**Background**
We supply robots to integrators, who build them into cells that load machining centres. They ask for a floor-standing six-axis industrial robot arm that moves fixtures, castings and pallets between stations and machine. It is delivered on its floor plate with a pallet gripper. Integrators also fit their own tools, and repair the arm inside the cell.

**Goals**
- Payload 165 kg, with a reach of 2,655 mm from the column's axis to the wrist centre.
- Speeds: 110°/s on the three main axes, then 150, 150 and 220°/s at the wrist.
- Permissible load at the wrist: 900 N m about the fourth and fifth axes, 450 N m about the sixth.
- Stations may stand anywhere round the column. The wrist rolls and the tool turns at least 300° each way; the wrist bends at least 110° each way.
- Repeatability ±0.3 mm.
- The wrist can be exchanged in the cell without opening the rest of the arm.
- The gripper takes pallets of up to 30 kg by a grip plate 12 to 28 mm thick, with two holes for 10 mm pins, 48 mm apart.

**Constraints**
- 2,000 a year; works cost below €30,000 without the control cabinet.
- At most 1,600 kg with floor plate and gripper, for the integrators' lifting gear.
- At most 1.1 × 1.2 m of floor, on anchors in concrete.
- Tool face to ISO 9409-1-125-6-M10.
- Coolant and chips: IP67 at the wrist, IP54 elsewhere.
- If power or air fails, the arm stays where it is and the gripper keeps its pallet.
- The cabinet stands apart. It supplies 200 V three-phase servo power, 90 V for brakes, 24 V, and 5 V for encoders. Air comes at 6 bar to the robot's foot.

---

**What the shoulder has to hold**

The shoulder decides this robot. At full stretch the payload's 1,619 N acts at the tool face, 2.56 m in front of the second axis (J2): 4.1 kN m. With the arm's own weight I estimate 8.5 kN m. I want few motor sizes, because the cost limit leaves no room for six different drives. So J1 to J3 share a servo motor with 30 N m at stall and J4 to J6 one with 12 N m, both good for 4,000 rpm.

Through a reducer of 210:1 at 80 % efficiency, J2 gets 30 × 210 × 0.8 = 5.0 kN m. Holding 8.5 kN m without help takes 354:1, and at 110°/s the motor would then turn at 6,500 rpm. A counterweight 0.6 m behind the axis, taking over 4.7 kN m, weighs 800 kg and breaks the mass limit. I choose a spring balancer. Three nested springs pull on a pin 220 mm behind J2, with 21.5 kN at full stretch: 21.5 × 0.22 = 4.7 kN m. In front of the column, the motor's worst place is then 35° forward, with an estimated 4.5 kN m. That is a margin of 11 %, with the load's centre at the tool face. Stretched out backward over the column, the arm gets less help from the springs, and the motor is left with about 4.9 kN m. On estimated weights that is too close to 5.0, so the springs must become stronger.

The links are 1,075 mm from J2 to J3, then 1,280 mm along and 225 mm up to the wrist centre. J2 stands 312 mm in front of the column's axis and leans 76° forward. Reach is 312 + 1,075 × sin 76° + √(1,280² + 225²) = 2,655 mm.

**Turning all the way round**

The cables must survive a full turn of J1. Outside the column they would need a large loop, so they go up the middle. The J1 motor stands beside the axis and drives a hollow reducer through a 22/128 gear pair, 204:1 in all. A fixed pipe keeps the leads out of the grease. 540 mm of loose, greased leads share the ±180°, about 333° a metre.

A fixed stop would cost (44 + 50)/268 rad, or 20° of the circle. Instead a post on the base pushes a hanging bar on the table 35° aside before the bar comes to rest against the table. The post is also the buffer. It is Ø50 in S355, which has 335 MPa at this thickness, and yields at 50³/6 × 335 = 7.0 kN m; bending through 44° it absorbs 5.4 kJ. The payload alone brings ½ × 165 × 2.87² × 1.92² = 2.5 kJ; the arm's share has yet to be worked out. After a full overrun it is replaced.

Table and turret are separate castings, because a cutter couldn't otherwise reach the J1 motor's seat. The foot's bolts stand in pairs 42 mm apart, too close for anchors in concrete. A 920 × 1,010 mm plate therefore takes them, with six anchors round its edge.

**Three motors behind the elbow**

Motors in the wrist would make short drives. But three of them weigh 33 kg, and 1.15 m further out they cost J2 about 370 N m, most of its margin. They would also stand in the coolant. I put them on the rear of the elbow. Each drives a 30/60 spur pair and one of three concentric shafts: a Ø44 tube, a Ø28 tube and a Ø15 bar. All three end in splines, so the wrist comes off forwards once the air hose is unplugged and nine M10 bolts are out.

J4 turns on a hollow 75:1 reducer at the forearm's end. The middle tube drives J5 through mitre gears and another 75:1 reducer. The inner bar drives through a smaller mitre pair, two spur gears in the fork's leg and a last mitre pair into a 51:1 reducer. In a stop the bar carries about 34 N m, which gives 87 MPa in its Ø12.6 neck. At 24 N m it winds up by about 3°, or 0.06° at the tool. That is the price of the long drive.

With 70 to 80 % efficiency, J4, J5 and J6 give 1,440, 1,260 and 850 N m. J1 gives 4.9 kN m and J3 4.8; the payload takes 2.45 kN m of that at J3.

**Castings, and gears without ground flanks**

At 2,000 a year patterns pay, and sand-cast ductile iron puts material where the pads, lugs and bearing seats need it. Welded boxes would need the same machining after much more handwork. The lower arm is a hollow beam on one side of the joints, and both its reducer seats are cut in one set-up. The forearm is aluminium A356: its Ø142/118 tube weighs 13 kg a metre where iron would weigh 35, and the payload stresses it to only 12 MPa. Its bolts have hardened washers.

The reducers are bought cycloidal units, which bear the shocks of stops and bring their own main bearings. Cost also settles the gears in front of them. The spur gears are hobbed, nitrided without a quench and lapped in pairs, with no flank grinding. That leaves 0.18 mm of backlash. At J1 it becomes 0.18/128/35 × 2,870 = 0.12 mm at the tool face, and this is the longest lever. The mitres are milled, case-hardened and lapped, which is slow for this volume. They are the first thing to review for cost.

The brackets, the flat covers and the connector plate are laser-cut. The encoder caps are moulded, because six on each robot make 12,000 a year.

**Air for the gripper**

Springs shut the gripper with 900 N and air opens it, so it holds when air or current fails. A hose led past J6 would wind up by π × 170 = 530 mm a turn, on top of what J4 takes. So it ends on a ring that floats round the tool adapter, and quad rings seal the air's way into the turning part. A steel stay keeps the ring from turning with the tool. The hose now follows J4 and J5 only, in a 1.2 m loop that hangs visibly below the wrist.

**Putting it together**

Base, J1 reducer and table make one unit. On it come the turret and the J1 motor, the lower arm and the J2 motor, the elbow, the forearm with its shafts already inside, the other four motors and the wrist. The harness is laid into open clamps. The balancer comes near the end, with the arm almost upright. Two jack screws through its rear wall take the preload off the rod pin, for service too. Until it is pinned, the J2 brake holds 35 × 210 = 7.35 kN m. That is less than the 8.5 kN m at full stretch, so nobody may lower the arm without its balancer. While the balancer is out, an M20 bolt therefore locks the arm to the turret, leaning 17° back and without payload. It screws through a boss on the turret into a hole in the arm's stop lug. The arm's own weight then turns it with at most 8.5 − 4.1 = 4.4 kN m, or 4.4/0.278 = 16 kN across the bolt. That bends the bolt with about 530 MPa, half of what class 12.9 bears. Once the balancer is pinned, a 35 mm sleeve under the bolt's head keeps it out of the arm's way.

**Check against the brief**

- Payload 165 kg: met in front of the column with the load's centre at the tool face, by 11 %. With the centre 0.3 m further out J2, the tightest axis, needs 4.5 + 1.62 × 0.3 = 5.0 kN m and has no margin left. Stretched out backward over the column, J2 reaches its limit with the load's centre only about 0.06 m in front of the tool face. Neither case is shown until the stronger springs are in.
- Reach: met, 2,655 mm.
- Speeds: met; the fastest motor turns at 3,850 rpm, and the wrist's coupled motions stay below that. Lifting the full load at 110°/s can take 4.5 × 1.92/0.8 = 10.8 kW from J2's 5.5 kW motor, so only briefly; the motor's torque curve has to confirm that, and the duty cycle is to be tested.
- Wrist loads: met by the wrist's own drives, with 1,440, 1,260 and 850 N m. With the full 165 kg, however, J2 sets the limit first, at about 1.62 × (0.215 + 0.3) = 0.83 kN m about J5 in front of the column, and 1.62 × (0.215 + 0.06) = 0.45 kN m backward over it. That misses the 900 N m, so the balancer needs stronger springs before release; their rate has to be worked out for the backward stretch, and with it the load on the balancer's pins.
- Travel: met. J1 ±180°, J4 and J6 ±360°, J5 ±125°. For the gripper's hose it isn't shown: its length has to be worked out with J4 and J5 both at their ends.
- Repeatability: to be tested. The elbow is the soft place; I estimate 0.7 mm at the tool for 1 kN sideways.
- Wrist exchange: met, with nine bolts and one hose.
- Pallets: plate thickness and pins met. The gap runs from 36.6 to 11.6 mm, and the pins stand 7 mm proud. The hold on 30 kg is to be tested, and it is missed for a pallet whose centre lies far in front of the finger, because that pries against the springs' 900 N. Before release the clamp cylinder therefore needs a one-way lock, which lets the finger shut but frees it only for the opening air; its holding force and the load on the finger's guide have to be worked out for the farthest centre. Heavier loads need another tool.
- Mass: met by estimate, 1,170 + 230 + 10 = 1,410 kg; to be weighed.
- Floor: met, 0.92 × 1.01 m, on six anchors. Their pull in a stop has to be worked out for the concrete.
- Tool face: met, six M10 on Ø125 round a Ø80 recess. For a tool wider than Ø164 the air ring's stay must come off, because it stands 22 mm past the face.
- IP67 and IP54: to be tested. Lip seals and O-rings close the gear rooms. At the foot IP54 is missed: splashes can run down the open cable pipe to the contacts, and the connector plate has no gasket. The pipe needs a hood and the plate a gasket.
- Power or air failure: met for the arm. Every axis has a brake; J2's holds 7.35 kN m against at most 5.0 with the balancer fitted. The gripper's springs keep it shut without current or air, but for a pallet that reaches far out the need is missed until the cylinder has its one-way lock.
- Supply: met. Power, signals and air enter at the rear of the base: 200 V for the motors, 90 V for the brakes, 24 V for the valve, 5 V for the encoders, and 6 bar.
- Cost: not costed, so the €30,000 isn't shown; it has to be worked out from quotes. Two motor sizes, unground flanks and sand castings serve it.
- Life of the twisting leads: to be tested.

The model still lacks the balancer's stronger springs, the clamp cylinder's one-way lock, the cable pipe's hood and the connector plate's gasket.

design.py (build123d, millimetres) builds the pieces and their assembly, and ends with product, the parts list, where each made piece names the folder of its shop programs. Its other words: bodies: what moves as one, the first standing still; joins: how the copies of a body hold; joints: a tree, each at 0 in the pose drawn; stops: copies that meet at the end of a range; loops: pins that close a linkage; couples: gears, screws, belts and cables; followers: pushed along until they touch; springs: their two ends; order: each copy with the way it comes from, and how far; show: about six seconds of the product at work; stands: false if it is held, hung or bolted down; mounted: what a wall, door or bench holds; pushed: stays until it is moved on; carries: the load of its use; yearly: how many are made in a year; spec: the ratings, loads, sizes and flows of such a product; drives: what moves each axis; tools: tool points with their payload; harnesses: wires and cables with their ends, holds and runs, cut to length. Part 1 of 5:

FILE: design.py
"""Six-axis industrial robot of 165 kg payload and 2655 mm reach, on its floor plate, with a pallet gripper."""

import math
from dataclasses import dataclass, replace
from functools import cache
from typing import NamedTuple

from build123d import *


# ---------------------------------------------------------------- axes and pose
PLATE_T = 31.75
J2_X, J2_Z = 312, 670
ARM_LENGTH = 1075
FORE_Z, FORE_LENGTH = 225, 1280
FLANGE_X = 215
J1_POSE, J2_POSE, J3_POSE, J4_POSE, J5_POSE = -33, -17, -7, 12, -35

FLOOR = Rot(0, 0, -J1_POSE)
BASE = FLOOR * Pos(0, 0, PLATE_T)
TURRET = Pos(0, 0, PLATE_T)
ARM = TURRET * Pos(J2_X, 0, J2_Z) * Rot(0, J2_POSE, 0)
ELBOW = ARM * Pos(0, 0, ARM_LENGTH) * Rot(0, -J3_POSE, 0)
WRIST = ELBOW * Pos(FORE_LENGTH, 0, FORE_Z) * Rot(J4_POSE, 0, 0)
TILT = WRIST * Rot(0, 0, J5_POSE)

# ---------------------------------------------------------------- standards and fits
PITCH = {3: 0.5, 4: 0.7, 5: 0.8, 6: 1, 8: 1.25, 10: 1.5, 12: 1.75, 14: 1.5, 16: 2, 20: 2.5, 24: 2}
TAP_DRILL = {3: 2.5, 4: 3.3, 5: 4.2, 6: 5, 8: 6.8, 10: 8.5, 12: 10.2, 14: 12.5, 16: 14, 20: 17.5, 24: 22}
CLEARANCE = {3: 3.4, 4: 4.5, 5: 5.5, 6: 6.6, 8: 9, 10: 11, 12: 14, 14: 14.5, 16: 17.5, 20: 22}
HEAD = {3: 5.5, 4: 7, 5: 8.5, 6: 10, 8: 13, 10: 16, 12: 18, 16: 24, 20: 30}  # ISO 4762
HEX_KEY = {3: 2.5, 4: 3, 5: 4, 6: 5, 8: 6, 10: 8, 12: 10, 16: 14, 20: 17}
COUNTERBORE = {4: 8, 5: 10, 6: 11, 8: 14, 10: 18, 12: 20, 16: 26, 20: 33}
LEAD_IN = 0.5
PRESS = 0.02  # interference of a hub on its shaft
BEARING_FIT = 0.01  # k5 journal
SLIP, PILOT = 0.04, 0.06  # play of a small spigot and of a large one; pilots too wide for the boring head are jig-ground
RING_PLAY = 0.02  # G7 seat of a thin bearing, which keeps its clearance
END_ROOM = 0.3  # behind a ring or collar that must not be clamped when a joint face closes
BUSH_PRESS, BUSH_PLAY = 0.08, 0.16  # a bronze bush closes by nearly its interference
SEAL_PRESS = 0.2  # a lip seal's case is so much larger than its bore
DRAFT = 2
CUT = Mode.SUBTRACT


# ---------------------------------------------------------------- planes, sketches and features
def along_x(y=0, z=0):
    """Heights on this plane are x; its points are (y, z)."""
    return Plane((0, y, z), (0, 1, 0), (1, 0, 0))


def along_y(x=0, z=0):
    """Heights on this plane are y."""
    return Plane((x, 0, z), (1, 0, 0), (0, 1, 0))


def along_z(x=0, y=0):
    return Plane((x, y, 0), (1, 0, 0), (0, 0, 1))


def level(z):
    return Plane.XY.offset(z)


def side(y):
    """A face that looks toward -y; its points are (x, z)."""
    return Plane.XZ.offset(-y)


def flipped(plane):
    return Plane(plane.origin, plane.x_dir, -plane.z_dir)


def spun(plane, angle):
    return Plane(plane.location * Rot(0, 0, angle))


def polar(radius, angle):
    return radius * math.cos(math.radians(angle)), radius * math.sin(math.radians(angle))


def bolt_circle(d, count):
    return [polar(d / 2, (k + 0.5) * 360 / count) for k in range(count)]


def corners(x, y):
    return [(x, y), (-x, y), (-x, -y), (x, -y)]


def oblong(x0, x1, y0, y1, r=0):
    return [(x0, y0, r), (x1, y0, r), (x1, y1, r), (x0, y1, r)]


def square(width, r=0):
    return oblong(-width / 2, width / 2, -width / 2, width / 2, r)


def octagon(flats, r=0):
    return [(*p, r) for p in bolt_circle(flats / math.cos(math.pi / 8), 8)]


def hexagon(flats):
    return [polar(flats / math.sqrt(3), 60 * k) for k in range(6)]


def outline(points, at=Plane.XY):
    """A closed sketch through (u, v) or (u, v, corner radius)."""
    with BuildSketch(at) as sketch:
        Polygon(*[p[:2] for p in points], align=None)
        for r in sorted({p[2] for p in points if len(p) > 2 and p[2]}):
            rounded = [p[:2] for p in points if r in p[2:]]
            fillet([v for v in sketch.vertices() if any(math.dist((v.X, v.Y), p) < 0.001 for p in rounded)], r)
    return sketch.sketch


def rounded_prism(points, at, height, edge):
    with BuildPart() as prism:
        extrude(outline(points, at), height, dir=at.z_dir)
        fillet(prism.faces().filter_by(Axis(at.origin, at.z_dir)).edges(), edge)
    return prism.part


def slab(points, low, high, at=Plane.XY, mode=Mode.ADD, edge=0, draft=0):
    """Extrudes an outline between two heights of a plane, with rounded edges or with draft."""
    if edge:
        add(rounded_prism(points, at.offset(low), high - low, edge), mode=mode)
    else:
        extrude(outline(points, at.offset(low)), high - low, dir=at.z_dir, taper=draft, mode=mode)


def wall(points, y0, y1, **how):
    """Extrudes an outline in (x, z) from y0 to y1."""
    slab(points, 0, y1 - y0, side(y1), **how)


def turned(profile, at=Plane.XY, mode=Mode.ADD):
    """Revolves a profile in (radius, height) about a plane's normal."""
    revolve(outline(profile, Plane(at.origin, at.x_dir, -at.y_dir)), Axis(at.origin, at.z_dir), mode=mode)


def disc(d, low, high, at=Plane.XY, mode=Mode.ADD, bore=0):
    turned(oblong(bore / 2, d / 2, low, high), at, mode)


def blend(casting, radius):
    """Rounds the corner in which the last feature meets the rest."""
    fillet(casting.edges(Select.NEW), radius)


def steps(rows, inside=False):
    """Rows of (diameter, from, to) as a contour in (radius, height), with a lead-in on each outer corner."""
    way, contour = -1 if inside else 1, []
    for k, (d, z0, z1) in enumerate(rows):
        r, eased = d / 2, d / 2 - way * LEAD_IN
        first = d and (k == 0 or way * (d - rows[k - 1][0]) > 3 * LEAD_IN)
        last = d and (k == len(rows) - 1 or way * (d - rows[k + 1][0]) > 3 * LEAD_IN)
        contour += [(eased, z0), (r, z0 + LEAD_IN)] if first else [(r, z0)]
        contour += [(r, z1 - LEAD_IN), (eased, z1)] if last else [(r, z1)]
    return contour


@dataclass
class Round:
    """A turned shape: its outer and inner contour in (radius, height), both rising."""

    outer: list
    inner: list = ()

    @property
    def profile(self):
        return self.outer + (list(self.inner[::-1]) or [(0, self.outer[-1][1]), (0, self.outer[0][1])])


def stepped(outer, inner=()):
    return Round(steps(outer), steps(inner, inside=True))


RAMP_L, RAMP_DROP = 3, 1  # the cone over which a seal's lip slides onto its land


def ramped(shape):
    *below, (r, _), (_, top) = shape.outer
    return Round([*below, (r, top - RAMP_L), (r - RAMP_DROP, top)], shape.inner)


@dataclass
class Holes:
    """Holes in a face that looks along the plane's normal: "clear" or "tap" for a thread size, "ream" or "plain" for a diameter."""

    plane: Plane
    spots: list
    size: float
    depth: float
    kind: str = "clear"
    sink: float = 0  # depth of the counterbore
    pilot: float = 0  # depth of the tap drill, where it runs on into a room
    through: bool = False

    @property
    def d(self):
        return CLEARANCE[self.size] if self.kind == "clear" else self.size

    @property
    def drilled(self):
        return self.pilot or self.depth + (4 if self.through else 2) * PITCH[self.size]

    @property
    def mouths(self):
        return [self.plane.location * Pos(u, v) for u, v in self.spots]

    def tapped(self, depth, gap=0, through=False):
        """The threads for these screws in the piece underneath."""
        return Holes(self.plane.offset(-self.depth - gap), self.spots, self.size, depth, "tap", through=through)

    def passing(self, grip, sink=0):
        """The clearance holes for these threads in the piece on top."""
        return Holes(self.plane.offset(grip + sink), self.spots, self.size, grip + sink, "clear", sink)

    def opposite(self, depth, gap=0):
        """The same holes in the face that lies against this one."""
        return replace(self, plane=flipped(self.plane.offset(gap)), spots=[(u, -v) for u, v in self.spots], depth=depth)

    def on(self, plane):
        return replace(self, plane=Plane(plane.location * self.plane.location))


@dataclass
class Seat:
    """A machined bore with a lead-in; cored is the diameter that the casting leaves there."""

    plane: Plane
    d: float
    depth: float
    cored: float = 0


def hole_shape(holes):
    with BuildPart() as hole:
        disc(holes.d, -holes.depth, 0)
        if holes.kind == "tap":
            disc(TAP_DRILL[holes.size], -holes.drilled, 0)
        if holes.sink:
            disc(COUNTERBORE[holes.size], -holes.sink, 0)
    return hole.part.solid()


def drill(*sets):
    if sets:
        add([mouth * shape for holes, shape in zip(sets, map(hole_shape, sets)) for mouth in holes.mouths], mode=CUT)


def seat_shape(seat):
    with BuildPart() as room:
        r = seat.d / 2
        turned([(0, 0), (r + LEAD_IN, 0), (r, -LEAD_IN), (r, -seat.depth), (0, -seat.depth)], seat.plane)
    return room.part.solid()


def bore(*seats):
    add([seat_shape(seat) for seat in seats], mode=CUT)


@dataclass
class Key:
    """A parallel key to DIN 6885; it lies on the +x side of its shaft."""

    width: float
    height: float
    length: float
    seat: float

    def top(self, shaft):
        return shaft / 2 - self.seat + self.height

    def way(self, shaft):
        return self.top(shaft) + 0.3

    def place(self, shaft, z):
        return Pos(shaft / 2 - self.seat, 0, z)


def make_key(key):
    with BuildPart() as part:
        with BuildSketch(Plane.YZ):
            SlotOverall(key.length, key.width, rotation=90)
        extrude(amount=key.height)
    return part.part


def keyway(key, shaft, low, high):
    slab(oblong(0, key.way(shaft), -key.width / 2, key.width / 2), low, high, mode=CUT)


def make_round(shape, *holes, groove=None):
    with BuildPart() as part:
        turned(shape.profile)
        if groove:
            disc(*groove, mode=CUT)
        drill(*holes)
    return part.part


def make_flat(points, thickness, *holes):
    with BuildPart() as part:
        slab(points, 0, thickness)
        drill(*holes)
    return part.part


# ---------------------------------------------------------------- standard parts
@cache
def make_screw(size, length):
    with BuildPart() as screw:
        r, head = size / 2, HEAD[size] / 2
        turned([(0, -length), (r - 0.5, -length), (r, 0.5 - length), (r, 0), (head, 0), (head, 0.9 * size), (head - 0.1 * size, size), (0, size)])
        slab(hexagon(HEX_KEY[size]), 0.45 * size, size, mode=CUT)
    return screw.part


BEARING_SIZES = {"6002": (15, 32, 9), "6804": (20, 32, 7), "6805": (25, 37, 7), "6824": (120, 150, 16), "6908": (40, 62, 12), "6909": (45, 68, 12), "6912": (60, 85, 13), "6915": (75, 105, 16)}


@cache
def make_inner_ring(number):
    d, outside, width = BEARING_SIZES[number]
    with BuildPart() as ring:
        disc(d + 0.32 * (outside - d), 0, width, bore=d)
        disc(d + 0.7 * (outside - d), width / 4, 3 * width / 4, bore=d)  # the row of balls
    return ring.part


@cache
def make_outer_ring(number):
    d, outside, width = BEARING_SIZES[number]
    with BuildPart() as ring:
        disc(outside, 0, width, bore=d + 0.36 * (outside - d))
        chamfer(ring.edges().filter_by(GeomType.CIRCLE).group_by(SortBy.RADIUS)[-1], 0.3)
        disc(d + 0.7 * (outside - d) + 2 * SLIP, width / 4 - SLIP, 3 * width / 4 + SLIP, mode=CUT)
    return ring.part


class RingSize(NamedTuple):
    shaft: float
    outside: float
    width: float


NEEDLES = RingSize(25, 37, 17)  # RNA 4904
SHAFT_SEAL, J5_SEAL, J6_SEAL, PIVOT_SEAL = RingSize(50, 68, 8), RingSize(38, 52, 7), RingSize(24, 35, 7), RingSize(80, 100, 7)  # lip seals


def make_needle_bearing():
    with BuildPart() as needles:
        disc(NEEDLES.outside, 0, NEEDLES.width, bore=NEEDLES.shaft + 3)
        chamfer(needles.edges().filter_by(GeomType.CIRCLE).group_by(SortBy.RADIUS)[-1], 0.3)
        disc(NEEDLES.shaft + 6, 2.5, NEEDLES.width - 2.5, bore=NEEDLES.shaft + SLIP)  # the row of needles
    return needles.part


def make_dowel(d, length):
    with BuildPart() as dowel:
        disc(d, 0, length)
        chamfer(dowel.edges().filter_by(GeomType.CIRCLE), 1)
    return dowel.part


DIAMOND_LAND, DIAMOND_W = 2.5, 8
SHANK_PRESS = 0.025  # p6 shank in a reamed hole


def make_diamond_pin(d, length, shank):
    """A round shank, and a head that touches its hole only with two lands, toward +y and -y."""
    with BuildPart() as pin:
        turned(stepped([(d + SHANK_PRESS, 0, shank), (d - PILOT, shank, length)]).profile)
        land = math.sqrt((d - PILOT) ** 2 - DIAMOND_LAND**2) / 2
        for turn in (0, 180):
            slab([(DIAMOND_W / 2, 0), (DIAMOND_LAND / 2, -land), (d, -d), (d, d), (DIAMOND_LAND / 2, land)], shank, length, spun(Plane.XY, turn), CUT)
    return pin.part


def make_set_screw(size, length):
    with BuildPart() as screw:
        turned(stepped([(size, -length, 0)]).profile)
        slab(hexagon(size / 2), -size / 2, 0, mode=CUT)
    return screw.part


AIR_THREAD, FITTING_H = 14, 18
ELBOW_THREAD, ELBOW_STUD, STEM_H = 6, 6, 13
ELBOW_HEAD = flipped(along_x(0, STEM_H))


def make_air_union():
    with BuildPart() as union:
        turned(stepped([(AIR_THREAD, -FITTING_H, FITTING_H)]).profile)
        slab(hexagon(17), 0, 5)
        disc(4, -FITTING_H, FITTING_H, mode=CUT)
    return union.part


def make_union_nut():
    return make_flat(hexagon(17), 5, Holes(level(5), [(0, 0)], AIR_THREAD, 5, "plain"))


def make_elbow_fitting():
    with BuildPart() as fitting:
        turned(stepped([(ELBOW_THREAD, -ELBOW_STUD, 0), (8, 0, STEM_H)]).profile)
        slab(hexagon(9), 0, 5)
        turned([(0, -7), (6, -7, 2), (6, FITTING_H, 1), (0, FITTING_H)], ELBOW_HEAD)
        disc(3, -ELBOW_STUD, STEM_H, mode=CUT)
        disc(5, -3, FITTING_H, ELBOW_HEAD, CUT)
    return fitting.part


def make_grease_plug():
    with BuildPart() as plug:
        turned([(0, -12), (6, -12), (6, 0), (9, 0), (9, 3), (0, 3)])
        slab(hexagon(6), -3, 3, mode=CUT)
    return plug.part


NIPPLE_THREAD, NIPPLE_DEPTH = 8, 6


def make_grease_nipple():
    with BuildPart() as nipple:  # DIN 71412 A
        turned([(0, -NIPPLE_DEPTH), (NIPPLE_THREAD / 2, -NIPPLE_DEPTH), (NIPPLE_THREAD / 2, 3), (2.4, 5), (2.4, 6), (3.25, 7.5), (2, 10), (0, 10)])
        slab(hexagon(9), 0, 3)
    return nipple.part


WASHER_T = 2.5


def make_washer():
    with BuildPart() as washer:  # ISO 7089 M12, 300 HV
        disc(24, 0, WASHER_T, bore=13)
    return washer.part


BUFFER_STUD, STUD_L = 10, 16


def make_buffer(d, height):
    with BuildPart() as buffer:
        turned([(0, -STUD_L), (BUFFER_STUD / 2, -STUD_L), (BUFFER_STUD / 2, 0), (d / 2, 0), (d / 2 - 1, height, 3), (0, height)])
    return buffer.part


def buffer_threads(planes):
    return [Holes(plane, [(0, 0)], BUFFER_STUD, STUD_L + 3, "tap") for plane in planes]


FACE_CORD, GROOVE_W, GROOVE_H = 2, 2.4, 1.6  # O-rings in joint faces, squeezed by a fifth


def face_groove(d, at=Plane.XY):
    disc(d + GROOVE_W, -GROOVE_H, 0, at, CUT, bore=d - GROOVE_W)


def make_face_ring(d, cord=FACE_CORD):
    with BuildPart() as ring:
        Torus(d / 2, cord / 2)
    return ring.part


# ---------------------------------------------------------------- servo motors: the flange is z = 0, the shaft points down, the sockets to +x
@dataclass
class Plug:
    """A keyed right-angle plug: it stands on z = 0, and its lead leaves along +x."""

    d: float
    socket: float
    height: float
    reach: float


@dataclass
class Motor:
    flange: float
    flange_t: float
    length: float
    spigot: float
    circle: float
    screw: int
    shaft: float
    shaft_length: float
    key: Key
    dome: float
    plug: Plug
    lugs: tuple = ()  # the directions of its lifting lugs

    @property
    def flats(self):
        return self.flange - 4

    @property
    def draw_thread(self):
        return Holes(flipped(level(-self.shaft_length)), [(0, 0)], 8, 20, "tap")

    @property
    def holes(self):
        return Holes(level(self.flange_t), bolt_circle(self.circle, 4), self.screw, self.flange_t)

    @property
    def cap_seat(self):
        return level(self.length + GASKET_GAP)

    @property
    def cap_holes(self):
        return Holes(level(CAP_H), bolt_circle(self.flats - 15, 4), 4, CAP_H, sink=CAP_H - CAP_WALL)

    @property
    def cap_threads(self):
        return self.cap_holes.tapped(10).on(self.cap_seat)

    @property
    def power_socket(self):
        return Plane((self.flats / 2 + 6, 0, self.length - 34), (0, 1, 0), (1, 0, 0))

    @property
    def signal_socket(self):
        return along_z(self.flats / 2 - 15).offset(self.length + GASKET_GAP + BLOCK_H + 2)


LARGE = Motor(174, 20, 240, 114.3, 200, 12, 35, 79, Key(10, 8, 36, 5), 80, Plug(46, 40, 30, 58), (157.5, 202.5))
SMALL = Motor(130, 14, 160, 110, 145, 8, 24, 50, Key(8, 7, 32, 4), 72, Plug(36, 23, 26, 58))
SIGNAL_PLUG = Plug(18, 12, 16, 28)
SPIGOT_H, SOCKET_H = 8, 8
CAP_H, PLINTH_H, BLOCK_H, DOME_H, CAP_WALL = 16, 21, 28, 50, 3
CAP_WELL = [(0, CAP_WALL), (4, CAP_WALL), (4.3, CAP_H), (0, CAP_H)]
GASKET_T, GASKET_GAP, STAND_OFF_D = 3, 2, 8  # the cap is screwed down on four stand-offs, and squeezes its foam gasket by a third
GASKET_INSET = 0.4  # its edge stays behind the cap's skirt, clear of the gate
SOCKET_POST, SOCKET_RING, SOCKET_RING_Z, COLLAR_H = 15, 14, -7, 11  # an O-ring on the post of the signal socket seals in a collar of the cap
CORD = 2.5  # O-ring on the spigot
GROOVE = 2


def make_motor(m):
    with BuildPart() as motor:
        slab(square(m.flange, 12), 0, m.flange_t)
        slab(octagon(m.flats, 4), m.flange_t, round(m.length / 3))
        slab(octagon(m.flats - 4, 4), m.flange_t, m.length)
        slab(octagon(m.flats, 4), m.length - 66, m.length)
        disc(m.spigot - PILOT, -SPIGOT_H, 0)
        disc(m.spigot, -5.7, -2.3, mode=CUT, bore=m.spigot - 2 * GROOVE)
        slab(square(m.plug.d + 8, 5), -8, 0, m.power_socket)
        disc(m.plug.socket, 0, SOCKET_H, m.power_socket)
        for angle in m.lugs:
            slab(oblong(m.flats / 2, m.flats / 2 + 15, -8, 8, 4), m.length - 20, m.length - 4, spun(Plane.XY, angle))
        for x, y in m.cap_holes.spots:
            disc(STAND_OFF_D, m.length, m.length + GASKET_GAP, along_z(x, y))
        disc(m.shaft + 0.1, -SPIGOT_H, m.length, mode=CUT)  # bearings, air gap and brake room
        disc(m.flange / 2 + 2, 32, m.length - 68, mode=CUT)
        disc(m.flats - 36, m.length - 54, m.length - 14, mode=CUT)
        drill(m.holes, m.cap_threads)
    return motor.part


DRAW_GRIP, PINION_WEB = 54, 8  # what the draw bolts of the large and of the small motors clamp


def make_rotor(m):
    with BuildPart() as rotor:
        turned(stepped([(m.shaft, -m.shaft_length, 33), (m.flange / 2, 33, m.length - 69), (m.shaft, m.length - 69, m.length - 2)]).profile)
        disc(m.flats - 50, m.length - 50, m.length - 46)  # brake disc
        disc(10, m.length - 2, m.length + 22)
        disc(40, m.length + 20, m.length + 22)  # code disc
        add(m.key.place(m.shaft, -12 - m.key.length / 2) * make_key(m.key))
        drill(m.draw_thread)
    return rotor.part


def make_brake(m):
    with BuildPart() as brake:  # coil, armature and back plate
        disc(m.flats - 36, m.length - 54, m.length - 14, bore=m.shaft + 8)
        disc(m.flats - 46, m.length - 50.2, m.length - 45.8, mode=CUT)
    return brake.part


def make_encoder(m):
    with BuildPart() as encoder:  # reading head and board
        disc(52, m.length, m.length + 30, bore=44)
        disc(58, m.length + 30, m.length + 31.6)
        slab(square(14), m.length + 31.6, m.length + 34)
        slab(oblong(23, m.signal_socket.origin.X, -7, 7), m.length, m.length + 6)
        turned(stepped([(SOCKET_POST, m.length - m.signal_socket.origin.Z, 0)]).profile, m.signal_socket)
        disc(SOCKET_POST + 1, -GROOVE_W / 2, GROOVE_W / 2, m.signal_socket.offset(SOCKET_RING_Z), CUT, bore=SOCKET_RING - FACE_CORD)
        disc(SIGNAL_PLUG.socket, 0, SOCKET_H, m.signal_socket)
    return encoder.part


def cap_form(m, inset=0):
    """The outside of an encoder cap, or the room in it."""
    with BuildPart() as form:
        r = m.dome / 2 - inset
        slab(octagon(m.flats - 2 * inset, 9 - inset), 0, CAP_H - inset, draft=DRAFT)
        fillet(form.edges().group_by(Axis.Z)[-1], 4 - inset)
        slab(square(2 * r + 8, 20 - inset), 0, PLINTH_H - inset, draft=DRAFT)  # plinth of the dome
        slab(oblong(-r + 3, r + 2, -0.75 * m.dome / 2 + inset, 0.75 * m.dome / 2 - inset, 12 - inset), 0, DOME_H - 16 - inset, draft=DRAFT)
        slab(oblong(0, m.flats / 2 - 2 - inset, inset - 20, 20 - inset, 5 - inset), 0, BLOCK_H - inset, draft=DRAFT)  # block round the socket
        turned([(0, 0), (r, 0), (r - 4, DOME_H - inset, 7 - inset), (0, DOME_H - inset)])
    return form.part


def cap_room(m):
    """The inside of a cap: bosses round the screws' wells, and the socket's collar with its lead-in."""
    post, r, mouth = along_z(m.signal_socket.origin.X), SOCKET_POST / 2 + 0.1, BLOCK_H - COLLAR_H
    with BuildPart() as room:
        add(cap_form(m, CAP_WALL))
        for x, y in m.cap_holes.spots:
            turned([(0, 0), (7.5, 0), (8, CAP_H), (0, CAP_H)], along_z(x, y), CUT)
        turned([(0, mouth), (r + 3.2, mouth), (r + 3.6, BLOCK_H), (0, BLOCK_H)], post, CUT)
        turned([(0, mouth), (r + 0.8, mouth), (r + 0.05, mouth + 2.5), (r - 0.05, BLOCK_H), (0, BLOCK_H)], post)
    return room.part


def make_encoder_cap(m):
    with BuildPart() as cap:
        add(cap_form(m))
        add(cap_room(m), mode=CUT)
        for x, y in m.cap_holes.spots:
            turned(CAP_WELL, along_z(x, y), CUT)
        drill(replace(m.cap_holes, sink=0))
    return cap.part


def gasket_lines(m):
    """The edge of a cap's gasket, its window, and its holes for the stand-offs."""
    far = m.flats / 2 - 6
    near = sum(m.cap_holes.spots[0]) - 12 - far
    window = [(u, v, 3) for u, v in ((far, near), (near, far), (-near, far), (-far, near), (-far, -near), (-near, -far), (near, -far), (far, -near))]
    return octagon(m.flats - 2 * GASKET_INSET, 9 - GASKET_INSET), window, Holes(level(GASKET_T), m.cap_holes.spots, STAND_OFF_D, GASKET_T, "plain")


def make_cap_gasket(m):
    edge, window, holes = gasket_lines(m)
    with BuildPart() as gasket:
        slab(edge, 0, GASKET_T)
        slab(window, 0, GASKET_T, mode=CUT)
        drill(holes)
    return gasket.part


def make_o_ring(m):
    with BuildPart() as ring:
        Torus(m.spigot / 2 - GROOVE + CORD / 2, CORD / 2)
    return ring.part


def make_plug(p):
    with BuildPart() as plug:
        r = p.d / 2
        turned([(0, 0), (r, 0), (r, p.height + r, r / 2), (0, p.height + r)])
        turned([(0, 0), (r - 2, 0), (r - 2, 0.6 * p.reach), (0.55 * r, p.reach), (0, p.reach)], along_x(0, p.height))
        disc(p.socket, 0, SOCKET_H, mode=CUT)
    return plug.part


# ---------------------------------------------------------------- cycloidal reducers: the carrier's face is z = 0, the crank gears are on top
@dataclass
class Reducer:
    flange_d: float
    body_d: float
    carrier_d: float
    bore: float
    length: float
    flange: tuple
    case_holes: Holes
    carrier_holes: Holes
    sun: float
    ratio: float
    kg: float
    plane: Plane  # where it sits in its link
    carrier_seal: float = 0  # the O-ring in the carrier's face
    duct: tuple = ()  # where new grease comes in through the carrier, under the discs
    narrowed: float = 0  # by so much the spigot over the flange is smaller than the body

    @property
    def spigot(self):
        return self.body_d - self.narrowed

    @property
    def case_seal(self):
        return self.spigot + 4

    @property
    def crank(self):
        return (self.sun + self.carrier_d) / 4

    @property
    def cranks(self):
        return [along_z(*polar(self.crank, angle)) for angle in (0, 120, 240)]

    @property
    def pins(self):
        """The pins in the case, which are the turns of a crank to one turn of the joint."""
        return round(self.ratio * self.sun / (2 * self.crank - self.sun))

    @property
    def race(self):
        return round(0.94 * self.carrier_d)

    def at(self, share):
        return round(share * self.length)


def posts(d, spread=(-18, 0, 18)):
    """The screws in the carrier's three posts."""
    return [polar(d / 2, post + step) for post in (60, 180, 300) for step in spread]


UNDER = flipped(Plane.XY)
J2_AXIS, J3_AXIS, FORE_AXIS = along_y(J2_X, J2_Z), along_y(), along_x(0, FORE_Z)
R1 = Reducer(480, 410, 350, 121, 130, (22, 75), Holes(UNDER.offset(-22), bolt_circle(448, 16), 12, 53), Holes(UNDER, posts(290), 16, 30, "tap"), 132, 35, 105, level(185), 128, (158, 0))
R2 = Reducer(370, 316, 276, 53, 140, (24, 56), Holes(level(56), bolt_circle(345, 16), 12, 26, "tap"), Holes(level(118), posts(232) + posts(160, (-10, 10)), 16, 118), 52, 210, 66, spun(J2_AXIS.offset(24), 9), 262, polar(112, -9))
R3 = Reducer(325, 276, 240, 53, 125, (28, 60), Holes(level(60), bolt_circle(302, 16), 12, 26, "tap"), Holes(level(102), posts(196, (-15, 15)) + posts(144, (-11, 11)), 16, 102), 52, 201, 44, spun(J3_AXIS.offset(50), 15), 226, polar(105, -15))
R4 = Reducer(204, 168, 150, 59, 85, (7, 65), Holes(UNDER.offset(-7), bolt_circle(186, 12), 8, 58, sink=9), Holes(UNDER, posts(126), 10, 18, "tap"), 58, 75, 15, flipped(FORE_AXIS.offset(1085)), 102)
J5_CIRCLE = 175  # sixteen screws, sunk in the steel case, hold 4800 Nm by friction; the cap has its own between them
R5 = Reducer(192, 158, 132, 27, 72, (34, 64), Holes(level(64), bolt_circle(J5_CIRCLE, 16), 8, 30, sink=9), Holes(level(59), posts(106), 10, 59), 26, 75, 11, spun(flipped(level(-52)), 60), 124, narrowed=10)
J6_CASE_SPOTS = [polar(75, 22.5 * k) for k in range(16) if k % 8 != 4]  # none over the upright shaft
R6 = Reducer(164, 134, 116, 23, 62, (16, 58), Holes(UNDER.offset(-16), J6_CASE_SPOTS, 6, 42), Holes(UNDER, posts(98), 8, 13, "tap"), 22, 51, 7, flipped(along_x().offset(200)), 76)
MAIN_BEARINGS, CYCLOID_DISCS = (0.15, 0.65), (0.32, 0.47)  # as shares of the reducer's length
DUCT_D, DUCT_RING = 8, 14
J1_DUCT = flipped(along_z(*R1.duct))


def make_reducer_case(r):
    with BuildPart() as case:
        turned(stepped([(r.body_d - PILOT, min(r.flange[0] - 1, 10), r.flange[0]), (r.flange_d, *r.flange), (r.spigot - PILOT, r.flange[1], max(r.at(0.82), r.flange[1] + 3))]).profile)
        disc(r.carrier_d + 0.2, 0, r.length, mode=CUT)
        face_groove(r.case_seal, level(r.flange[1]))
        drill(r.case_holes)
    return case.part


def make_reducer_carrier(r):
    with BuildPart() as carrier:
        turned(stepped([(r.carrier_d - PILOT, 0, r.at(0.15) - 0.1), (r.race - 0.1, r.at(0.15) - 0.1, r.at(0.3))]).profile)
        disc(r.race - 0.1, r.at(0.62), r.at(0.82))
        for x, y in r.carrier_holes.spots:
            disc(r.carrier_holes.size * 1.4, r.at(0.3), max(r.at(0.62), r.carrier_holes.depth), along_z(x, y))
        disc(r.bore, 0, r.length, mode=CUT)
        for crank in r.cranks:
            disc(r.at(0.2), r.at(0.15), r.length, crank, CUT)
        if r.carrier_seal:
            face_groove(r.carrier_seal, UNDER)
        if r.duct:
            disc(DUCT_D, 0, r.at(0.3), along_z(*r.duct), CUT)
        drill(r.carrier_holes)
    return carrier.part


def make_cycloid_disc(r):
    with BuildPart() as cycloid:
        disc(r.carrier_d - 2, 0, r.at(0.13), bore=r.bore + 4)
        for x, y in r.carrier_holes.spots:
            disc(r.carrier_holes.size * 1.4 + 1, 0, r.length, along_z(x, y), CUT)
        for crank in r.cranks:
            disc(r.at(0.28) + SLIP, 0, r.length, crank, CUT)
    return cycloid.part


def make_crankshaft(r):
    with BuildPart() as crank:
        disc(r.at(0.2) - SLIP, r.at(0.15) + 1, r.at(0.94))
        disc(r.at(0.28), r.at(0.3) + SLIP, r.at(0.62) - SLIP)
        disc(2 * r.crank - r.sun - 0.4, r.at(0.82) + 1, r.at(0.94))
    return crank.part


def make_main_bearing(r):
    with BuildPart() as bearing:
        disc(r.carrier_d + 0.2, 0, r.at(0.14), bore=r.race)
    return bearing.part


INNER_D, MIDDLE_D, OUTER_D, J5_STUB_D, SLEEVE_D, INPUT_HUB = 15, 28, 44, 20, 120, 50
SMALL_KEY, STUB_KEY, CENTRE_KEY = Key(5, 5, 14, 3), Key(6, 6, 16, 3.5), Key(12, 8, 22, 5)
FLAT_KEY = Key(8, 5, 22, 3)  # low, for the tubes' walls; it only backs up a press fit


def make_j1_input():
    with BuildPart() as gear:
        turned(stepped([(SLEEVE_D + 0.9, 82, 108), (R1.sun, 108, 137), (SLEEVE_D + BEARING_FIT, 137, 181)], [(104, 82, 181)]).profile)
        add(CENTRE_KEY.place(SLEEVE_D, 151) * make_key(CENTRE_KEY))
    return gear.part


def make_arm_input(r, motor):
    """Measured from the motor's flange."""
    face = r.plane.origin.Y - motor.origin.Y
    sun, end = face + r.at(0.83), face + r.at(0.95)
    with BuildPart() as gear:
        turned(stepped([(INPUT_HUB, 10, 92), (36, 92, sun), (r.sun, sun, end)]).profile)
        disc(LARGE.shaft, 0, LARGE.shaft_length, mode=CUT)
        keyway(LARGE.key, LARGE.shaft, 0, 52)
        drill(LARGE.draw_thread.passing(DRAW_GRIP, end - LARGE.shaft_length - DRAW_GRIP).on(UNDER))
    return gear.part


def make_j4_input():
    with BuildPart() as gear:
        turned(stepped([(R4.bore - 0.1, 45, 70), (R4.sun, 70, 95)]).profile)
        thrust_collar(R4)
        bore(Seat(level(95), J4_SPLINE.bore, 95))
        splined_hole(J4_SPLINE, 0, 95)
    return gear.part


def thrust_collar(r):
    disc(r.bore + 3, r.at(0.3) + SLIP, r.at(0.62) - SLIP)


def make_j5_input():
    with BuildPart() as gear:
        turned(stepped([(J5_STUB_D, -23, -2), (R5.bore - 0.1, -2, 59), (R5.sun, 59, 68)]).profile)
        thrust_collar(R5)
        add(STUB_KEY.place(J5_STUB_D, -12) * make_key(STUB_KEY))
    return gear.part


def make_j6_input():
    with BuildPart() as gear:
        turned(stepped([(R6.bore - 0.1, 6, 51), (R6.sun, 51, 59), (INNER_D, 59, 75)]).profile)
        thrust_collar(R6)
        add(SMALL_KEY.place(INNER_D, 67) * make_key(SMALL_KEY))
    return gear.part


# ---------------------------------------------------------------- gears
# The mitres are carburised and lapped in pairs; their teeth are milled to cusps of 0.01 and not generated
MODULE, PRESSURE_ANGLE = 2, 20
BACKLASH, SPUR_BACKLASH = 0.06, 0.09  # off each tooth: of mitres and splines, and of the spur gears on their fixed centres


def half_tooth(radius, module, teeth, thinning):
    """Half the angle, in degrees, that an involute tooth takes at a radius."""
    involute = lambda a: math.tan(a) - a
    pitch, angle = module * teeth / 2, math.radians(PRESSURE_ANGLE)
    return math.degrees((math.pi * module / 2 - thinning) / (2 * pitch) + involute(angle) - involute(math.acos(min(pitch * math.cos(angle) / radius, 1))))


def gap_flank(module, teeth, dedendum=1.25, thinning=BACKLASH):
    """One flank of the tooth gap on +x: its root, and three points of the involute."""
    pitch = module * teeth / 2
    root, tip = pitch - dedendum * module, pitch + 1.1 * module
    start = max(pitch * math.cos(math.radians(PRESSURE_ANGLE)), root + 0.25 * module)
    return [polar(r, 180 / teeth - half_tooth(r, module, teeth, thinning)) for r in (root, start, (start + tip) / 2, tip)]


def gap_sketch(flank, at):
    other = [(x, -y) for x, y in flank]
    with BuildSketch(at) as gap:
        with BuildLine():
            Polyline(flank[1], flank[0], other[0], other[1])
            ThreePointArc(*flank[1:])
            ThreePointArc(*other[1:])
            Polyline(flank[3], (flank[3][0] + 1, 0), other[3])
        make_face()
    return gap.sketch


def cut_teeth(module, teeth, low, high, thinning=BACKLASH):
    """Leaves a tooth on +x."""
    gap = extrude(gap_sketch(gap_flank(module, teeth, thinning=thinning), level(low)), high - low, mode=Mode.PRIVATE)
    with PolarLocations(0, teeth, 180 / teeth):
        add(gap, mode=CUT)


@dataclass
class InvoluteSpline:
    """Centred on its flanks: the shaft is hobbed, the hub broached."""

    module: float
    teeth: int
    length: float
    run_out: float  # the neck behind the teeth, for the hob

    @property
    def neck(self):
        return self.module * (self.teeth - 2.8)

    @property
    def bore(self):
        return round(self.module * (self.teeth - 1.6), 1)

    @property
    def broach(self):
        """The outline of the hub's tooth spaces."""
        radii = [self.module * (self.teeth / 2 + height) for height in (-0.9, -0.45, 0, 0.6, 1.2)]
        flank = [(r, half_tooth(r, self.module, self.teeth, 0)) for r in radii]
        space = [(r, -angle) for r, angle in flank] + flank[::-1]
        return [polar(r, angle + 360 * k / self.teeth) for k in range(self.teeth) for r, angle in space]


NECK_R = 3.175
J4_SPLINE, J5_SPLINE, J6_SPLINE = InvoluteSpline(1, 42, 50, 11), InvoluteSpline(1, 26, 36, 11), InvoluteSpline(0.5, 28, 25, 7)


def splined_hole(spline, low, high):
    slab(spline.broach, low, high, mode=CUT)


def tip_d(teeth):
    return MODULE * (teeth + 2)


def meshing(angle, teeth, mate_teeth, toward):
    """How a gear must be turned to mesh with one that is turned by angle, and from which it lies toward that direction."""
    return toward + 180 + ((toward - angle) * teeth + 180) / mate_teeth


@dataclass
class Spur:
    teeth: int
    face: tuple
    blank: Round
    shaft: float
    key: Key
    keyed: tuple
    holes: tuple = ()


def make_spur(g):
    with BuildPart() as gear:
        turned(g.blank.profile)
        keyway(g.key, g.shaft, *g.keyed)
        drill(*g.holes)
        cut_teeth(MODULE, g.teeth, *g.face, SPUR_BACKLASH)
    return gear.part


@dataclass
class Mitre:
    """A straight bevel gear of 45 degrees: the apex is the origin, and the hub lies toward +z."""

    module: float
    teeth: int
    width: float
    hub: list
    bores: list  # (diameter, to), from the toothed end on
    shaft: float = 0
    key: Key = None
    spline: InvoluteSpline = None

    @property
    def radius(self):
        return self.module * self.teeth / 2

    @property
    def toe(self):
        return 1 - self.width / (self.radius * math.sqrt(2))

    @property
    def flank(self):
        """The gap's flank at the heel, in (height over the pitch cone, across)."""
        return [(x - self.radius * math.sqrt(2), y) for x, y in gap_flank(self.module, self.teeth * math.sqrt(2), 1.2)]

    def section(self, share):
        return Plane((self.radius * share, 0, self.radius * share), (1, 0, -1), (1, 0, 1))

    @property
    def blank(self):
        rise = self.module / math.sqrt(2)
        tip, heel = (self.radius + rise, self.radius - rise), (self.radius - self.module, self.radius + self.module)
        toe_tip, toe_root = [(r * self.toe, z * self.toe) for r, z in (tip, heel)]
        starts = [toe_root[1], *(to for _, to in self.bores)]
        bores = steps([(d, z0, z1) for (d, z1), z0 in zip(self.bores, starts)], inside=True)
        if self.spline:  # its shaft comes in from the tail, and only that end has a lead-in
            bores[-4:-2] = [(self.spline.bore / 2, starts[-2])]
        return Round([toe_tip, tip, heel, *steps([(2 * heel[0], 0, heel[1]), *self.hub])[4:]], [toe_tip, toe_root, *bores])


def make_mitre(g):
    with BuildPart() as gear:
        turned(g.blank.profile[:-1])
        gap = loft([gap_sketch([(x * s, y * s) for x, y in g.flank], g.section(s)) for s in (g.toe - 0.03, 1.03)], ruled=True, mode=Mode.PRIVATE)
        with PolarLocations(0, g.teeth):
            add(gap, mode=CUT)
        if g.spline:
            splined_hole(g.spline, 0, g.bores[-1][1])
        else:
            keyway(g.key, g.shaft, 0, g.bores[-1][1])
    return gear.part


CENTRE_GEAR = Spur(128, (0, 24), stepped([(tip_d(128), 0, 24), (128, 24, 28)], [(SLEEVE_D - PRESS, 0, 28)]), SLEEVE_D, CENTRE_KEY, (0, 28))
J1_NECK = (38, 87, 105)
J1_PINION = Spur(22, (105, 133), stepped([(INPUT_HUB, 10, 87), J1_NECK, (tip_d(22), 105, 133)], [(LARGE.shaft, 10, LARGE.shaft_length), (CLEARANCE[8], LARGE.shaft_length, 133)]), LARGE.shaft, LARGE.key, (10, 52))
PINION_TEETH, WHEEL_TEETH, GEAR_W = 30, 60, 18
GEARBOX_X = 210  # the wrist motors' flanges
WHEEL_X = {4: 290, 5: 266, 6: 242}
PINION_HUB, PINION_SEAT = 40, SMALL.shaft_length + PINION_WEB  # the draw bolt's head lies on the seat
RETAINER_D, RETAINER_BORE, RETAINER_T = 110, 78, 4.76  # it clamps the outer rings of the J4 wheel's bearings
RETAINER_HOLES = Holes(level(RETAINER_T), bolt_circle(96, 6), 4, RETAINER_T)
KEY_HOLES = Holes(spun(UNDER, J4_POSE), RETAINER_HOLES.spots, 8, GEAR_W, "plain")  # a hex key reaches the retainer's screws through the wheel


def wrist_pinion(axis):
    start = WHEEL_X[axis] - GEARBOX_X
    end = start + GEAR_W
    outer = [(PINION_HUB, 10, start), (tip_d(PINION_TEETH), start, end)]
    inner = [(SMALL.shaft, 10, SMALL.shaft_length), (CLEARANCE[8], SMALL.shaft_length, PINION_SEAT)]
    if end > PINION_SEAT:
        inner.append((18, PINION_SEAT, end))
    else:
        outer.append((PINION_HUB, end, PINION_SEAT))
    return Spur(PINION_TEETH, (start, end), stepped(outer, inner), SMALL.shaft, SMALL.key, (10, 46))


PINIONS = {axis: wrist_pinion(axis) for axis in WHEEL_X}
RIM = (tip_d(WHEEL_TEETH), 0, GEAR_W)
SWELLED_JOURNAL = 25  # the shaft that is pressed into this thin hub brings it to k5
# A lip seal in each wheel runs on the hub of the next, and the keyways are filled with sealant: no grease leaves between the shafts
J4_HUB, J5_HUB, J6_HUB, J5_SEAL_FLOOR, J6_SEAL_FLOOR = 80, 46, 40, 21, 15
J4_WHEEL = Spur(WHEEL_TEETH, (0, GEAR_W), stepped([RIM, (67, GEAR_W, 54), (60 + BEARING_FIT, 54, J4_HUB)], [(62 + RING_PLAY, 0, 12), (56, 12, 14), (J5_SEAL.outside, 14, J5_SEAL_FLOOR), (OUTER_D - PRESS, J5_SEAL_FLOOR, J4_HUB)]),
                OUTER_D, FLAT_KEY, (0, J4_HUB), [KEY_HOLES])
J5_WHEEL = Spur(WHEEL_TEETH, (0, GEAR_W), ramped(stepped([RIM, (46, GEAR_W, 24), (40 + BEARING_FIT, 24, 36), (J5_SEAL.shaft, 36, J5_HUB)],
                                                         [(37 + RING_PLAY, 0, 7), (J6_SEAL.outside, 7, J6_SEAL_FLOOR), (MIDDLE_D - PRESS, J6_SEAL_FLOOR, J5_HUB)])), MIDDLE_D, FLAT_KEY, (0, J5_HUB))
J6_WHEEL = Spur(WHEEL_TEETH, (0, GEAR_W), ramped(stepped([(25 + BEARING_FIT, -11, -4), (28.5, -4, 0), RIM, (28.5, GEAR_W, 24), (SWELLED_JOURNAL, 24, 31), (J6_SEAL.shaft, 31, J6_HUB)], [(INNER_D - PRESS, -11, J6_HUB)])),
                INNER_D, SMALL_KEY, (-11, J6_HUB))
J6_SPUR = Spur(53, (17, 30), stepped([(19, 0, 2), (30, 2, 17), (tip_d(53), 17, 30)], [(INNER_D - PRESS, 0, 30)]), INNER_D, SMALL_KEY, (0, 30))
# Each mitre pinion has a long shank, with one bearing close behind its teeth and one over the spline in its tail
J5_TAIL, J6_TAIL = (169, 181), (135, 144)
J5_PINION = Mitre(3, 24, 13, [(52, 39, 42), (45 + BEARING_FIT, 42, 55), (44, 55, J5_TAIL[0]), (40 + BEARING_FIT, *J5_TAIL)],
                  [(NEEDLES.outside + RING_PLAY, 30 + NEEDLES.width), (34, J6_TAIL[0]), (32 + RING_PLAY, J6_TAIL[0] + 7), (30, J6_TAIL[1] + 3), (J5_SPLINE.bore, J5_TAIL[1])], spline=J5_SPLINE)
J5_MITRE = Mitre(3, 24, 13, [(40, 39, 50)], [(J5_STUB_D - PRESS, 50)], J5_STUB_D, STUB_KEY)
J6_PINION = Mitre(2.5, 20, 10, [(28.5, 27.5, 29), (NEEDLES.shaft, 29, 48), (23, 48, J6_TAIL[0]), (20 + BEARING_FIT, *J6_TAIL)], [(16, J6_TAIL[1] - J6_SPLINE.length), (J6_SPLINE.bore, J6_TAIL[1])], spline=J6_SPLINE)
J6_MITRE = Mitre(2.5, 20, 10, [(28.5, 27.5, 30), (SWELLED_JOURNAL, 30, 46)], [(INNER_D - PRESS, 46)], INNER_D, SMALL_KEY)
J6_END_MITRE = Mitre(2.5, 20, 10, [(30, 27.5, 35)], [(INNER_D - PRESS, 35)], INNER_D, SMALL_KEY)
LAY_X = MODULE * J6_SPUR.teeth  # from the J5 axis to the second upright shaft


@dataclass
class Shaft:
    d: float
    bore: float
    start: float
    end: float
    key: Key
    keys: tuple  # measured as start and end are
    spline: InvoluteSpline = None  # on the front end: the wrist slides on and off by hand

    @property
    def neck(self):
        teeth_start = self.end - self.start - self.spline.length
        return teeth_start - self.spline.run_out, teeth_start


J4_SHAFT = Shaft(OUTER_D, 34.93, WHEEL_X[5] + J5_HUB + 1, 1036, FLAT_KEY, (340,), J4_SPLINE)
J5_SHAFT = Shaft(MIDDLE_D, 19.05, WHEEL_X[6] + J6_HUB + 1, FORE_LENGTH - J6_TAIL[1] - 5, FLAT_KEY, (298,), J5_SPLINE)
J6_SHAFT = Shaft(INNER_D, 0, 240, FORE_LENGTH - J6_TAIL[1] + 23, SMALL_KEY, (251,), J6_SPLINE)  # it runs free in the J5 tube at 1870 rpm, well under its first whirl
UPRIGHT_SHAFT = Shaft(INNER_D, 0, 22, 105, SMALL_KEY, (35, 93))
SEAL_SLEEVE = ramped(stepped([(SHAFT_SEAL.shaft, 0, 20)], [(OUTER_D + SLIP, 0, 20)]))  # a hardened land on the J4 shaft, over which the lip stays clear of the spline


def make_shaft(s):
    with BuildPart() as shaft:
        disc(s.d, 0, s.end - s.start, bore=s.bore)
        chamfer(shaft.edges().filter_by(GeomType.CIRCLE).group_by(SortBy.RADIUS)[-1], LEAD_IN)
        if s.spline:
            turned(oblong(s.spline.neck / 2, s.d + 1, s.neck[0] - NECK_R, s.neck[1] + NECK_R, NECK_R), mode=CUT)
            cut_teeth(s.spline.module, s.spline.teeth, s.neck[1], s.end - s.start)
        for z in s.keys:
            add(s.key.place(s.d, z - s.start) * make_key(replace(s.key, width=s.key.width - PRESS)), mode=CUT)  # P9
    return shaft.part


# ---------------------------------------------------------------- cable clamps and brackets
CLAMP_H, CLAMP_L = 44, 30
CLAMP_HOLES = Holes(level(CLAMP_H), [(0, -23), (0, 23)], 6, CLAMP_H, sink=6)
BRACKET_T, BRACKET_R, BRACKET_W, BRACKET_FOOT, BRACKET_H = 6.35, 8, 66, 90, 100
BRACKET_FOOT_HOLES = Holes(level(BRACKET_T), [(34, 0), (50, 0), (75, 0)], 8, BRACKET_T)

HEEL_HOLES, BRACKET_HOLES = (replace(BRACKET_FOOT_HOLES, spots=BRACKET_FOOT_HOLES.spots[k:k + 2]) for k in (0, 1))  # behind the J6 motor a driver reaches only the first two
BRACKET_CLAMP = Plane((0, 0, 80), (0, 0, 1), (-1, 0, 0))
CROSS_CLAMP = Plane((0, 0, 65), (0, -1, 0), (-1, 0, 0))
BRACKET_THREADS = [CLAMP_HOLES.tapped(BRACKET_T, through=True).on(plane) for plane in (BRACKET_CLAMP, CROSS_CLAMP)]
# The mast carries the upper clamp of J1 so high that 540 mm of loose, greased leads lie along the axis and share its twist; on its wing they come down again, clear of the balancer
MAST_H, MAST_FOOT, WING_Y, WING_Z = 250, 68, 84, 160
MAST_WING = [(BRACKET_W / 2 + y, WING_Z + z, r) for y, z, r in ((0, -60, 0), (WING_Y, -20, 6), (WING_Y, 20, 6), (0, 40, 0))]
MAST_HOLES = Holes(level(BRACKET_T), [(34, 0), (56, 0)], 8, BRACKET_T)
MAST_CLAMPS = [BRACKET_CLAMP.shift_origin((0, y, z)) for y, z in ((0, MAST_H - 20), (WING_Y, WING_Z))]
MAST_THREADS = [CLAMP_HOLES.tapped(BRACKET_T, through=True).on(plane) for plane in MAST_CLAMPS]


def make_clamp(bundle):
    with BuildPart() as clamp:  # the bundle runs along x; its two halves are drawn as one
        slab(oblong(-CLAMP_L / 2, CLAMP_L / 2, -32, 32, 4), 0, CLAMP_H)
        disc(bundle, -CLAMP_L, CLAMP_L, along_x(0, CLAMP_H / 2), CUT)
        drill(CLAMP_HOLES)
    return clamp.part


def make_angle(foot, height, *holes):
    with BuildPart() as bracket:
        t = BRACKET_T
        wall([(0, 0, BRACKET_R + t), (foot, 0), (foot, t), (t, t, BRACKET_R), (t, height), (0, height)], -BRACKET_W / 2, BRACKET_W / 2)
        drill(*holes)
    return bracket.part


def make_cable_bracket():
    return make_angle(BRACKET_FOOT, BRACKET_H, BRACKET_FOOT_HOLES, *BRACKET_THREADS)


def make_cable_mast():
    with BuildPart() as mast:
        add(make_angle(MAST_FOOT, MAST_H))
        slab(MAST_WING, 0, BRACKET_T, along_x())
        drill(MAST_HOLES, *MAST_THREADS)
    return mast.part


def port(plane, pilot):
    """A grease port: a spot face, a thread for the plug, and a drilling into the gear room."""
    return Holes(plane, [(0, 0)], 12, 18, "tap", sink=3, pilot=pilot)


def inlet(r, wall_t):
    """The port beside a motor, in line with its reducer's duct; the old grease leaves on the reducer's other side."""
    return port(flipped(along_z(*r.duct).offset(-wall_t)), wall_t + 1).on(r.plane)


def wall_thread(y, wall_t, *spots):
    """M6 threads at (x, z) through a wall that looks toward +y."""
    return Holes(along_y().offset(y), [(x, -z) for x, z in spots], 6, wall_t + 0.5, "tap", through=True)


# ---------------------------------------------------------------- floor plate and base
@dataclass
class Socket:
    """A bulkhead housing on the connector plate; span is the distance of its screws."""

    x: float
    y: float
    span: float

    @property
    def plane(self):
        return along_z(self.x, self.y).offset(PANEL_T)

    @property
    def holes(self):
        return Holes(level(5), corners(16, self.span / 2), 4, 5)

    def section(self, width, beyond, r):
        return oblong(-width / 2, width / 2, -self.span / 2 - beyond, self.span / 2 + beyond, r)

    @property
    def window(self):
        return self.section(35, -10.5, 3)


FLOOR_OUTLINE, FLOOR_CHAMFER = oblong(-460, 460, -505, 505, 10), 1.5
ANCHOR_HOLES = Holes(level(PLATE_T), [*corners(428, 473), (0, 473), (0, -473)], 20, PLATE_T)
FOOT_X, FOOT_Y, FOOT_H, BASE_H, BASE_ROOF = 305, 322, 40, 190, 162
FOOT_HOLES = Holes(level(FOOT_H), corners(276, 286) + corners(234, 286), 20, FOOT_H, sink=6)
FLOOR_THREADS = FOOT_HOLES.tapped(PLATE_T, through=True).on(level(PLATE_T))
BASE_HOLES = R1.carrier_holes.passing(21, sink=2).on(R1.plane)
BASE_SEAT = Seat(level(BASE_H), R1.carrier_d, 5, 180)
PANEL = Plane((-360, 90, 100), (0, -1, 0), (-1, 0, 0))  # the rear face of the connector box
PANEL_T = 4.76
PANEL_OUTLINE, PANEL_WINDOW = oblong(-118, 118, -78, 78, 8), oblong(-100, 100, -70, 66, 12)
PANEL_HOLES = Holes(level(PANEL_T), corners(108, 68), 6, PANEL_T)
POWER_SOCKET, SIGNAL_SOCKET = SOCKETS = Socket(74, -2, 130), Socket(10, 10, 103)  # Han 24 B and Han 16 B
LEVER_W = 57  # over their locking levers
BATTERY = along_z(-60, 14).offset(PANEL_T)
BATTERY_WINDOW = oblong(-38, 38, -40, 40, 3)
BATTERY_HOLES = Holes(level(5), corners(30, 48), 4, 5)
AIR_INLET = Holes(level(PANEL_T), [(-72, -55)], AIR_THREAD, PANEL_T)
EARTH_BAR, EARTH_BAR_H, EARTH_PITCH = flipped(along_z(-8, -60)), 8, 8
EARTH_BAR_HOLES = Holes(level(EARTH_BAR_H), [(-34, 0), (34, 0)], 4, EARTH_BAR_H)
PANEL_THREADS = [EARTH_BAR_HOLES.tapped(PANEL_T, through=True).on(EARTH_BAR), *(s.holes.tapped(PANEL_T, through=True).on(s.plane) for s in SOCKETS), BATTERY_HOLES.tapped(PANEL_T, through=True).on(BATTERY)]
BASE_BRACKET = Plane((-110, CLAMP_H / 2, 64), (0, 1, 0), (-1, 0, 0))  # its screws are reached through the connector box
BOX_TOP = level(BASE_H - 6)
BASE_BLANK = Holes(BOX_TOP, [(-279, 37)], 8, 12, "tap")
STOP_AZIMUTH, STOP_SWING = 150, 35  # the J1 stop: a post on the base meets a bar on the table, which swings aside so far that J1 has its full turn
POST_D, POST_BOSS, POST_SOCKET, POST_TOP, POST_ROOM = 50, 116, 105, 239, 28
POST = spun(along_z(*polar(268, STOP_AZIMUTH + 180)), STOP_AZIMUTH + 180)
POST_SEAT = Seat(flipped(POST), POST_D, POST_SOCKET + 1, 42)
POST_SECTION = Plane(POST.location * Plane.XZ.location)
POST_R = POST_D / 2 - 0.1  # above the socket, through which it is pressed in from below
STOP_POST = Round([*steps([(POST_D + 2 * PRESS, 0, POST_SOCKET + 4)])[:-1], (POST_R, POST_SOCKET + 14), (POST_R, POST_TOP), (POST_R - 10 * math.tan(math.radians(STOP_SWING)), POST_TOP + 10)])
J1_INLET = Holes(along_x(0, 174).offset(254), [(0, 0)], 12, 18, "tap", pilot=101)  # grease goes in or drains here, under the reducer; the table's ports let it out
J1_RISER, INLET_FACE = Holes(R1.plane, [R1.duct], DUCT_D, 11, "plain"), 12
BASE_THREADS = [PANEL_HOLES.tapped(14).on(PANEL), BRACKET_HOLES.tapped(14).on(BASE_BRACKET), Holes(BOX_TOP, [(-298, 78), (-298, 118)], 6, 10, "tap"), BASE_BLANK, J1_INLET]


def make_floor_plate():
    with BuildPart() as plate:
        slab(FLOOR_OUTLINE, 0, PLATE_T)
        chamfer(plate.edges().group_by(Axis.Z)[-1], FLOOR_CHAMFER)
        drill(ANCHOR_HOLES, FLOOR_THREADS)
    return plate.part


def make_anchor():
    with BuildPart() as anchor:  # stud, washer and nut
        turned(stepped([(20, -PLATE_T, 0), (37, 0, 3), (20, 3, 36)]).profile)
        slab(hexagon(30), 3, 21)
    return anchor.part


def base_skin(stock=0):
    with BuildPart() as skin:
        slab(oblong(-FOOT_X, FOOT_X, -FOOT_Y, FOOT_Y, 34), 0, FOOT_H, draft=DRAFT)
        fillet(skin.edges().group_by(Axis.Z)[-1], 5)
        slab(oblong(-95, 95, 8 - FOOT_Y, FOOT_Y - 8, 14), FOOT_H - 4, FOOT_H + 18, draft=DRAFT)  # jacking pads
        fillet(skin.edges().group_by(Axis.Z)[-1], 5)
        turned([(0, 20), (300, 20), (290, 55, 60), (252, 165, 60), (250, BASE_H), (249.9, BASE_H + stock), (0, BASE_H + stock)])
        blend(skin, 10)
        slab([(-POST_ROOM, POST_SOCKET, 4), (40, POST_SOCKET), (40, BASE_H + 10), (-POST_ROOM - 3, BASE_H + 10)], -150, 150, POST_SECTION, CUT)  # room for the post to bend
        turned([(0, 20), (POST_BOSS / 2 + 3, 20), (POST_BOSS / 2, POST_SOCKET), (0, POST_SOCKET)], POST)
        slab(oblong(230, J1_INLET.plane.origin.X + 6, -18, 18, 4), 110, BASE_H - 3, draft=DRAFT)  # pad of the grease inlet
        slab(oblong(-20, 20, -INLET_FACE, 20), stock, 20, J1_INLET.plane, CUT)
        x, y, _ = PANEL.origin
        slab(oblong(x - 20, -120, y - 127, y + 127, 14), 0, BOX_TOP.origin.Z, draft=DRAFT)
        blend(skin, 5)
        slab(square(400), 0, 40, PANEL, CUT)
        if stock:
            extrude(skin.faces().sort_by(Axis.Z)[0], stock)
    return skin.part


def base_room():
    with BuildPart() as room:
        turned([(0, -10), (282, -10), (274, 50, 60), (236, BASE_ROOF, 14), (BASE_SEAT.cored / 2, BASE_ROOF), (BASE_SEAT.cored / 2, BASE_H + 10), (0, BASE_H + 10)])
        for angle in (30, 90, 210, 270, 330):
            slab([(290, 10), (262, 10), (172, BASE_ROOF + 5), (290, BASE_ROOF + 5)], -7, 7, Plane.XZ.rotated((0, 0, angle)), CUT)  # ribs
        slab(PANEL_WINDOW, -215, 10, PANEL)
        slab(oblong(36, BRACKET_FOOT, -114, 26, 8), -22, 0, BASE_BRACKET, CUT)
        disc(POST_BOSS, -10, POST_SOCKET, POST, CUT)
        slab([(-POST_ROOM - 18, POST_SOCKET - 16, 10), (40, POST_SOCKET - 40), (40, BASE_H), (-POST_ROOM - 21, BASE_H)], -170, 170, POST_SECTION, CUT)  # wall behind the post
    return room.part


def make_base():
    with BuildPart() as base:
        add(base_skin())
        add(base_room(), mode=CUT)
        bore(BASE_SEAT, POST_SEAT)
        drill(FOOT_HOLES, BASE_HOLES, J1_RISER, *BASE_THREADS)
    return base.part


def make_connector_plate():
    with BuildPart() as plate:
        slab(PANEL_OUTLINE, 0, PANEL_T)
        for socket in SOCKETS:
            slab(socket.window, -PANEL_T, 0, socket.plane, CUT)
        slab(BATTERY_WINDOW, -PANEL_T, 0, BATTERY, CUT)
        drill(PANEL_HOLES, AIR_INLET, *PANEL_THREADS)
    return plate.part


SOCKET_BACK, BATTERY_BACK = 16, 62


def make_base_socket(s):
    with BuildPart() as socket:
        slab(s.section(43, 5, 4), 0, 5)
        slab(s.section(40, -5.5, 4), 5, 29)
        slab(s.section(34, -11, 3), -SOCKET_BACK, 0)
        for turn in (0, 180):  # a locking lever round each end, drawn shut
            end, half = s.span / 2, LEVER_W / 2
            arm = [(half, end + 11, 5), (half, end - 27, 2), (19, end - 27), (19, end - 19), (half - 4, end - 19), (half - 4, end + 7, 2)]
            slab([*arm, *((-u, *more) for u, *more in arm[::-1])], 15, 27, spun(Plane.XY, turn))
        slab(s.section(34, -8.5, 3), 14, 29, mode=CUT)
        drill(s.holes)
    return socket.part


def make_earth_bar():
    with BuildPart() as bar:
        slab(oblong(-39, 39, -4.5, 4.5), 0, EARTH_BAR_H)
        drill(EARTH_BAR_HOLES, Holes(level(EARTH_BAR_H), [(EARTH_PITCH * k, 0) for k in range(-3, 4)], 5, 6, "plain"))
    return bar.part
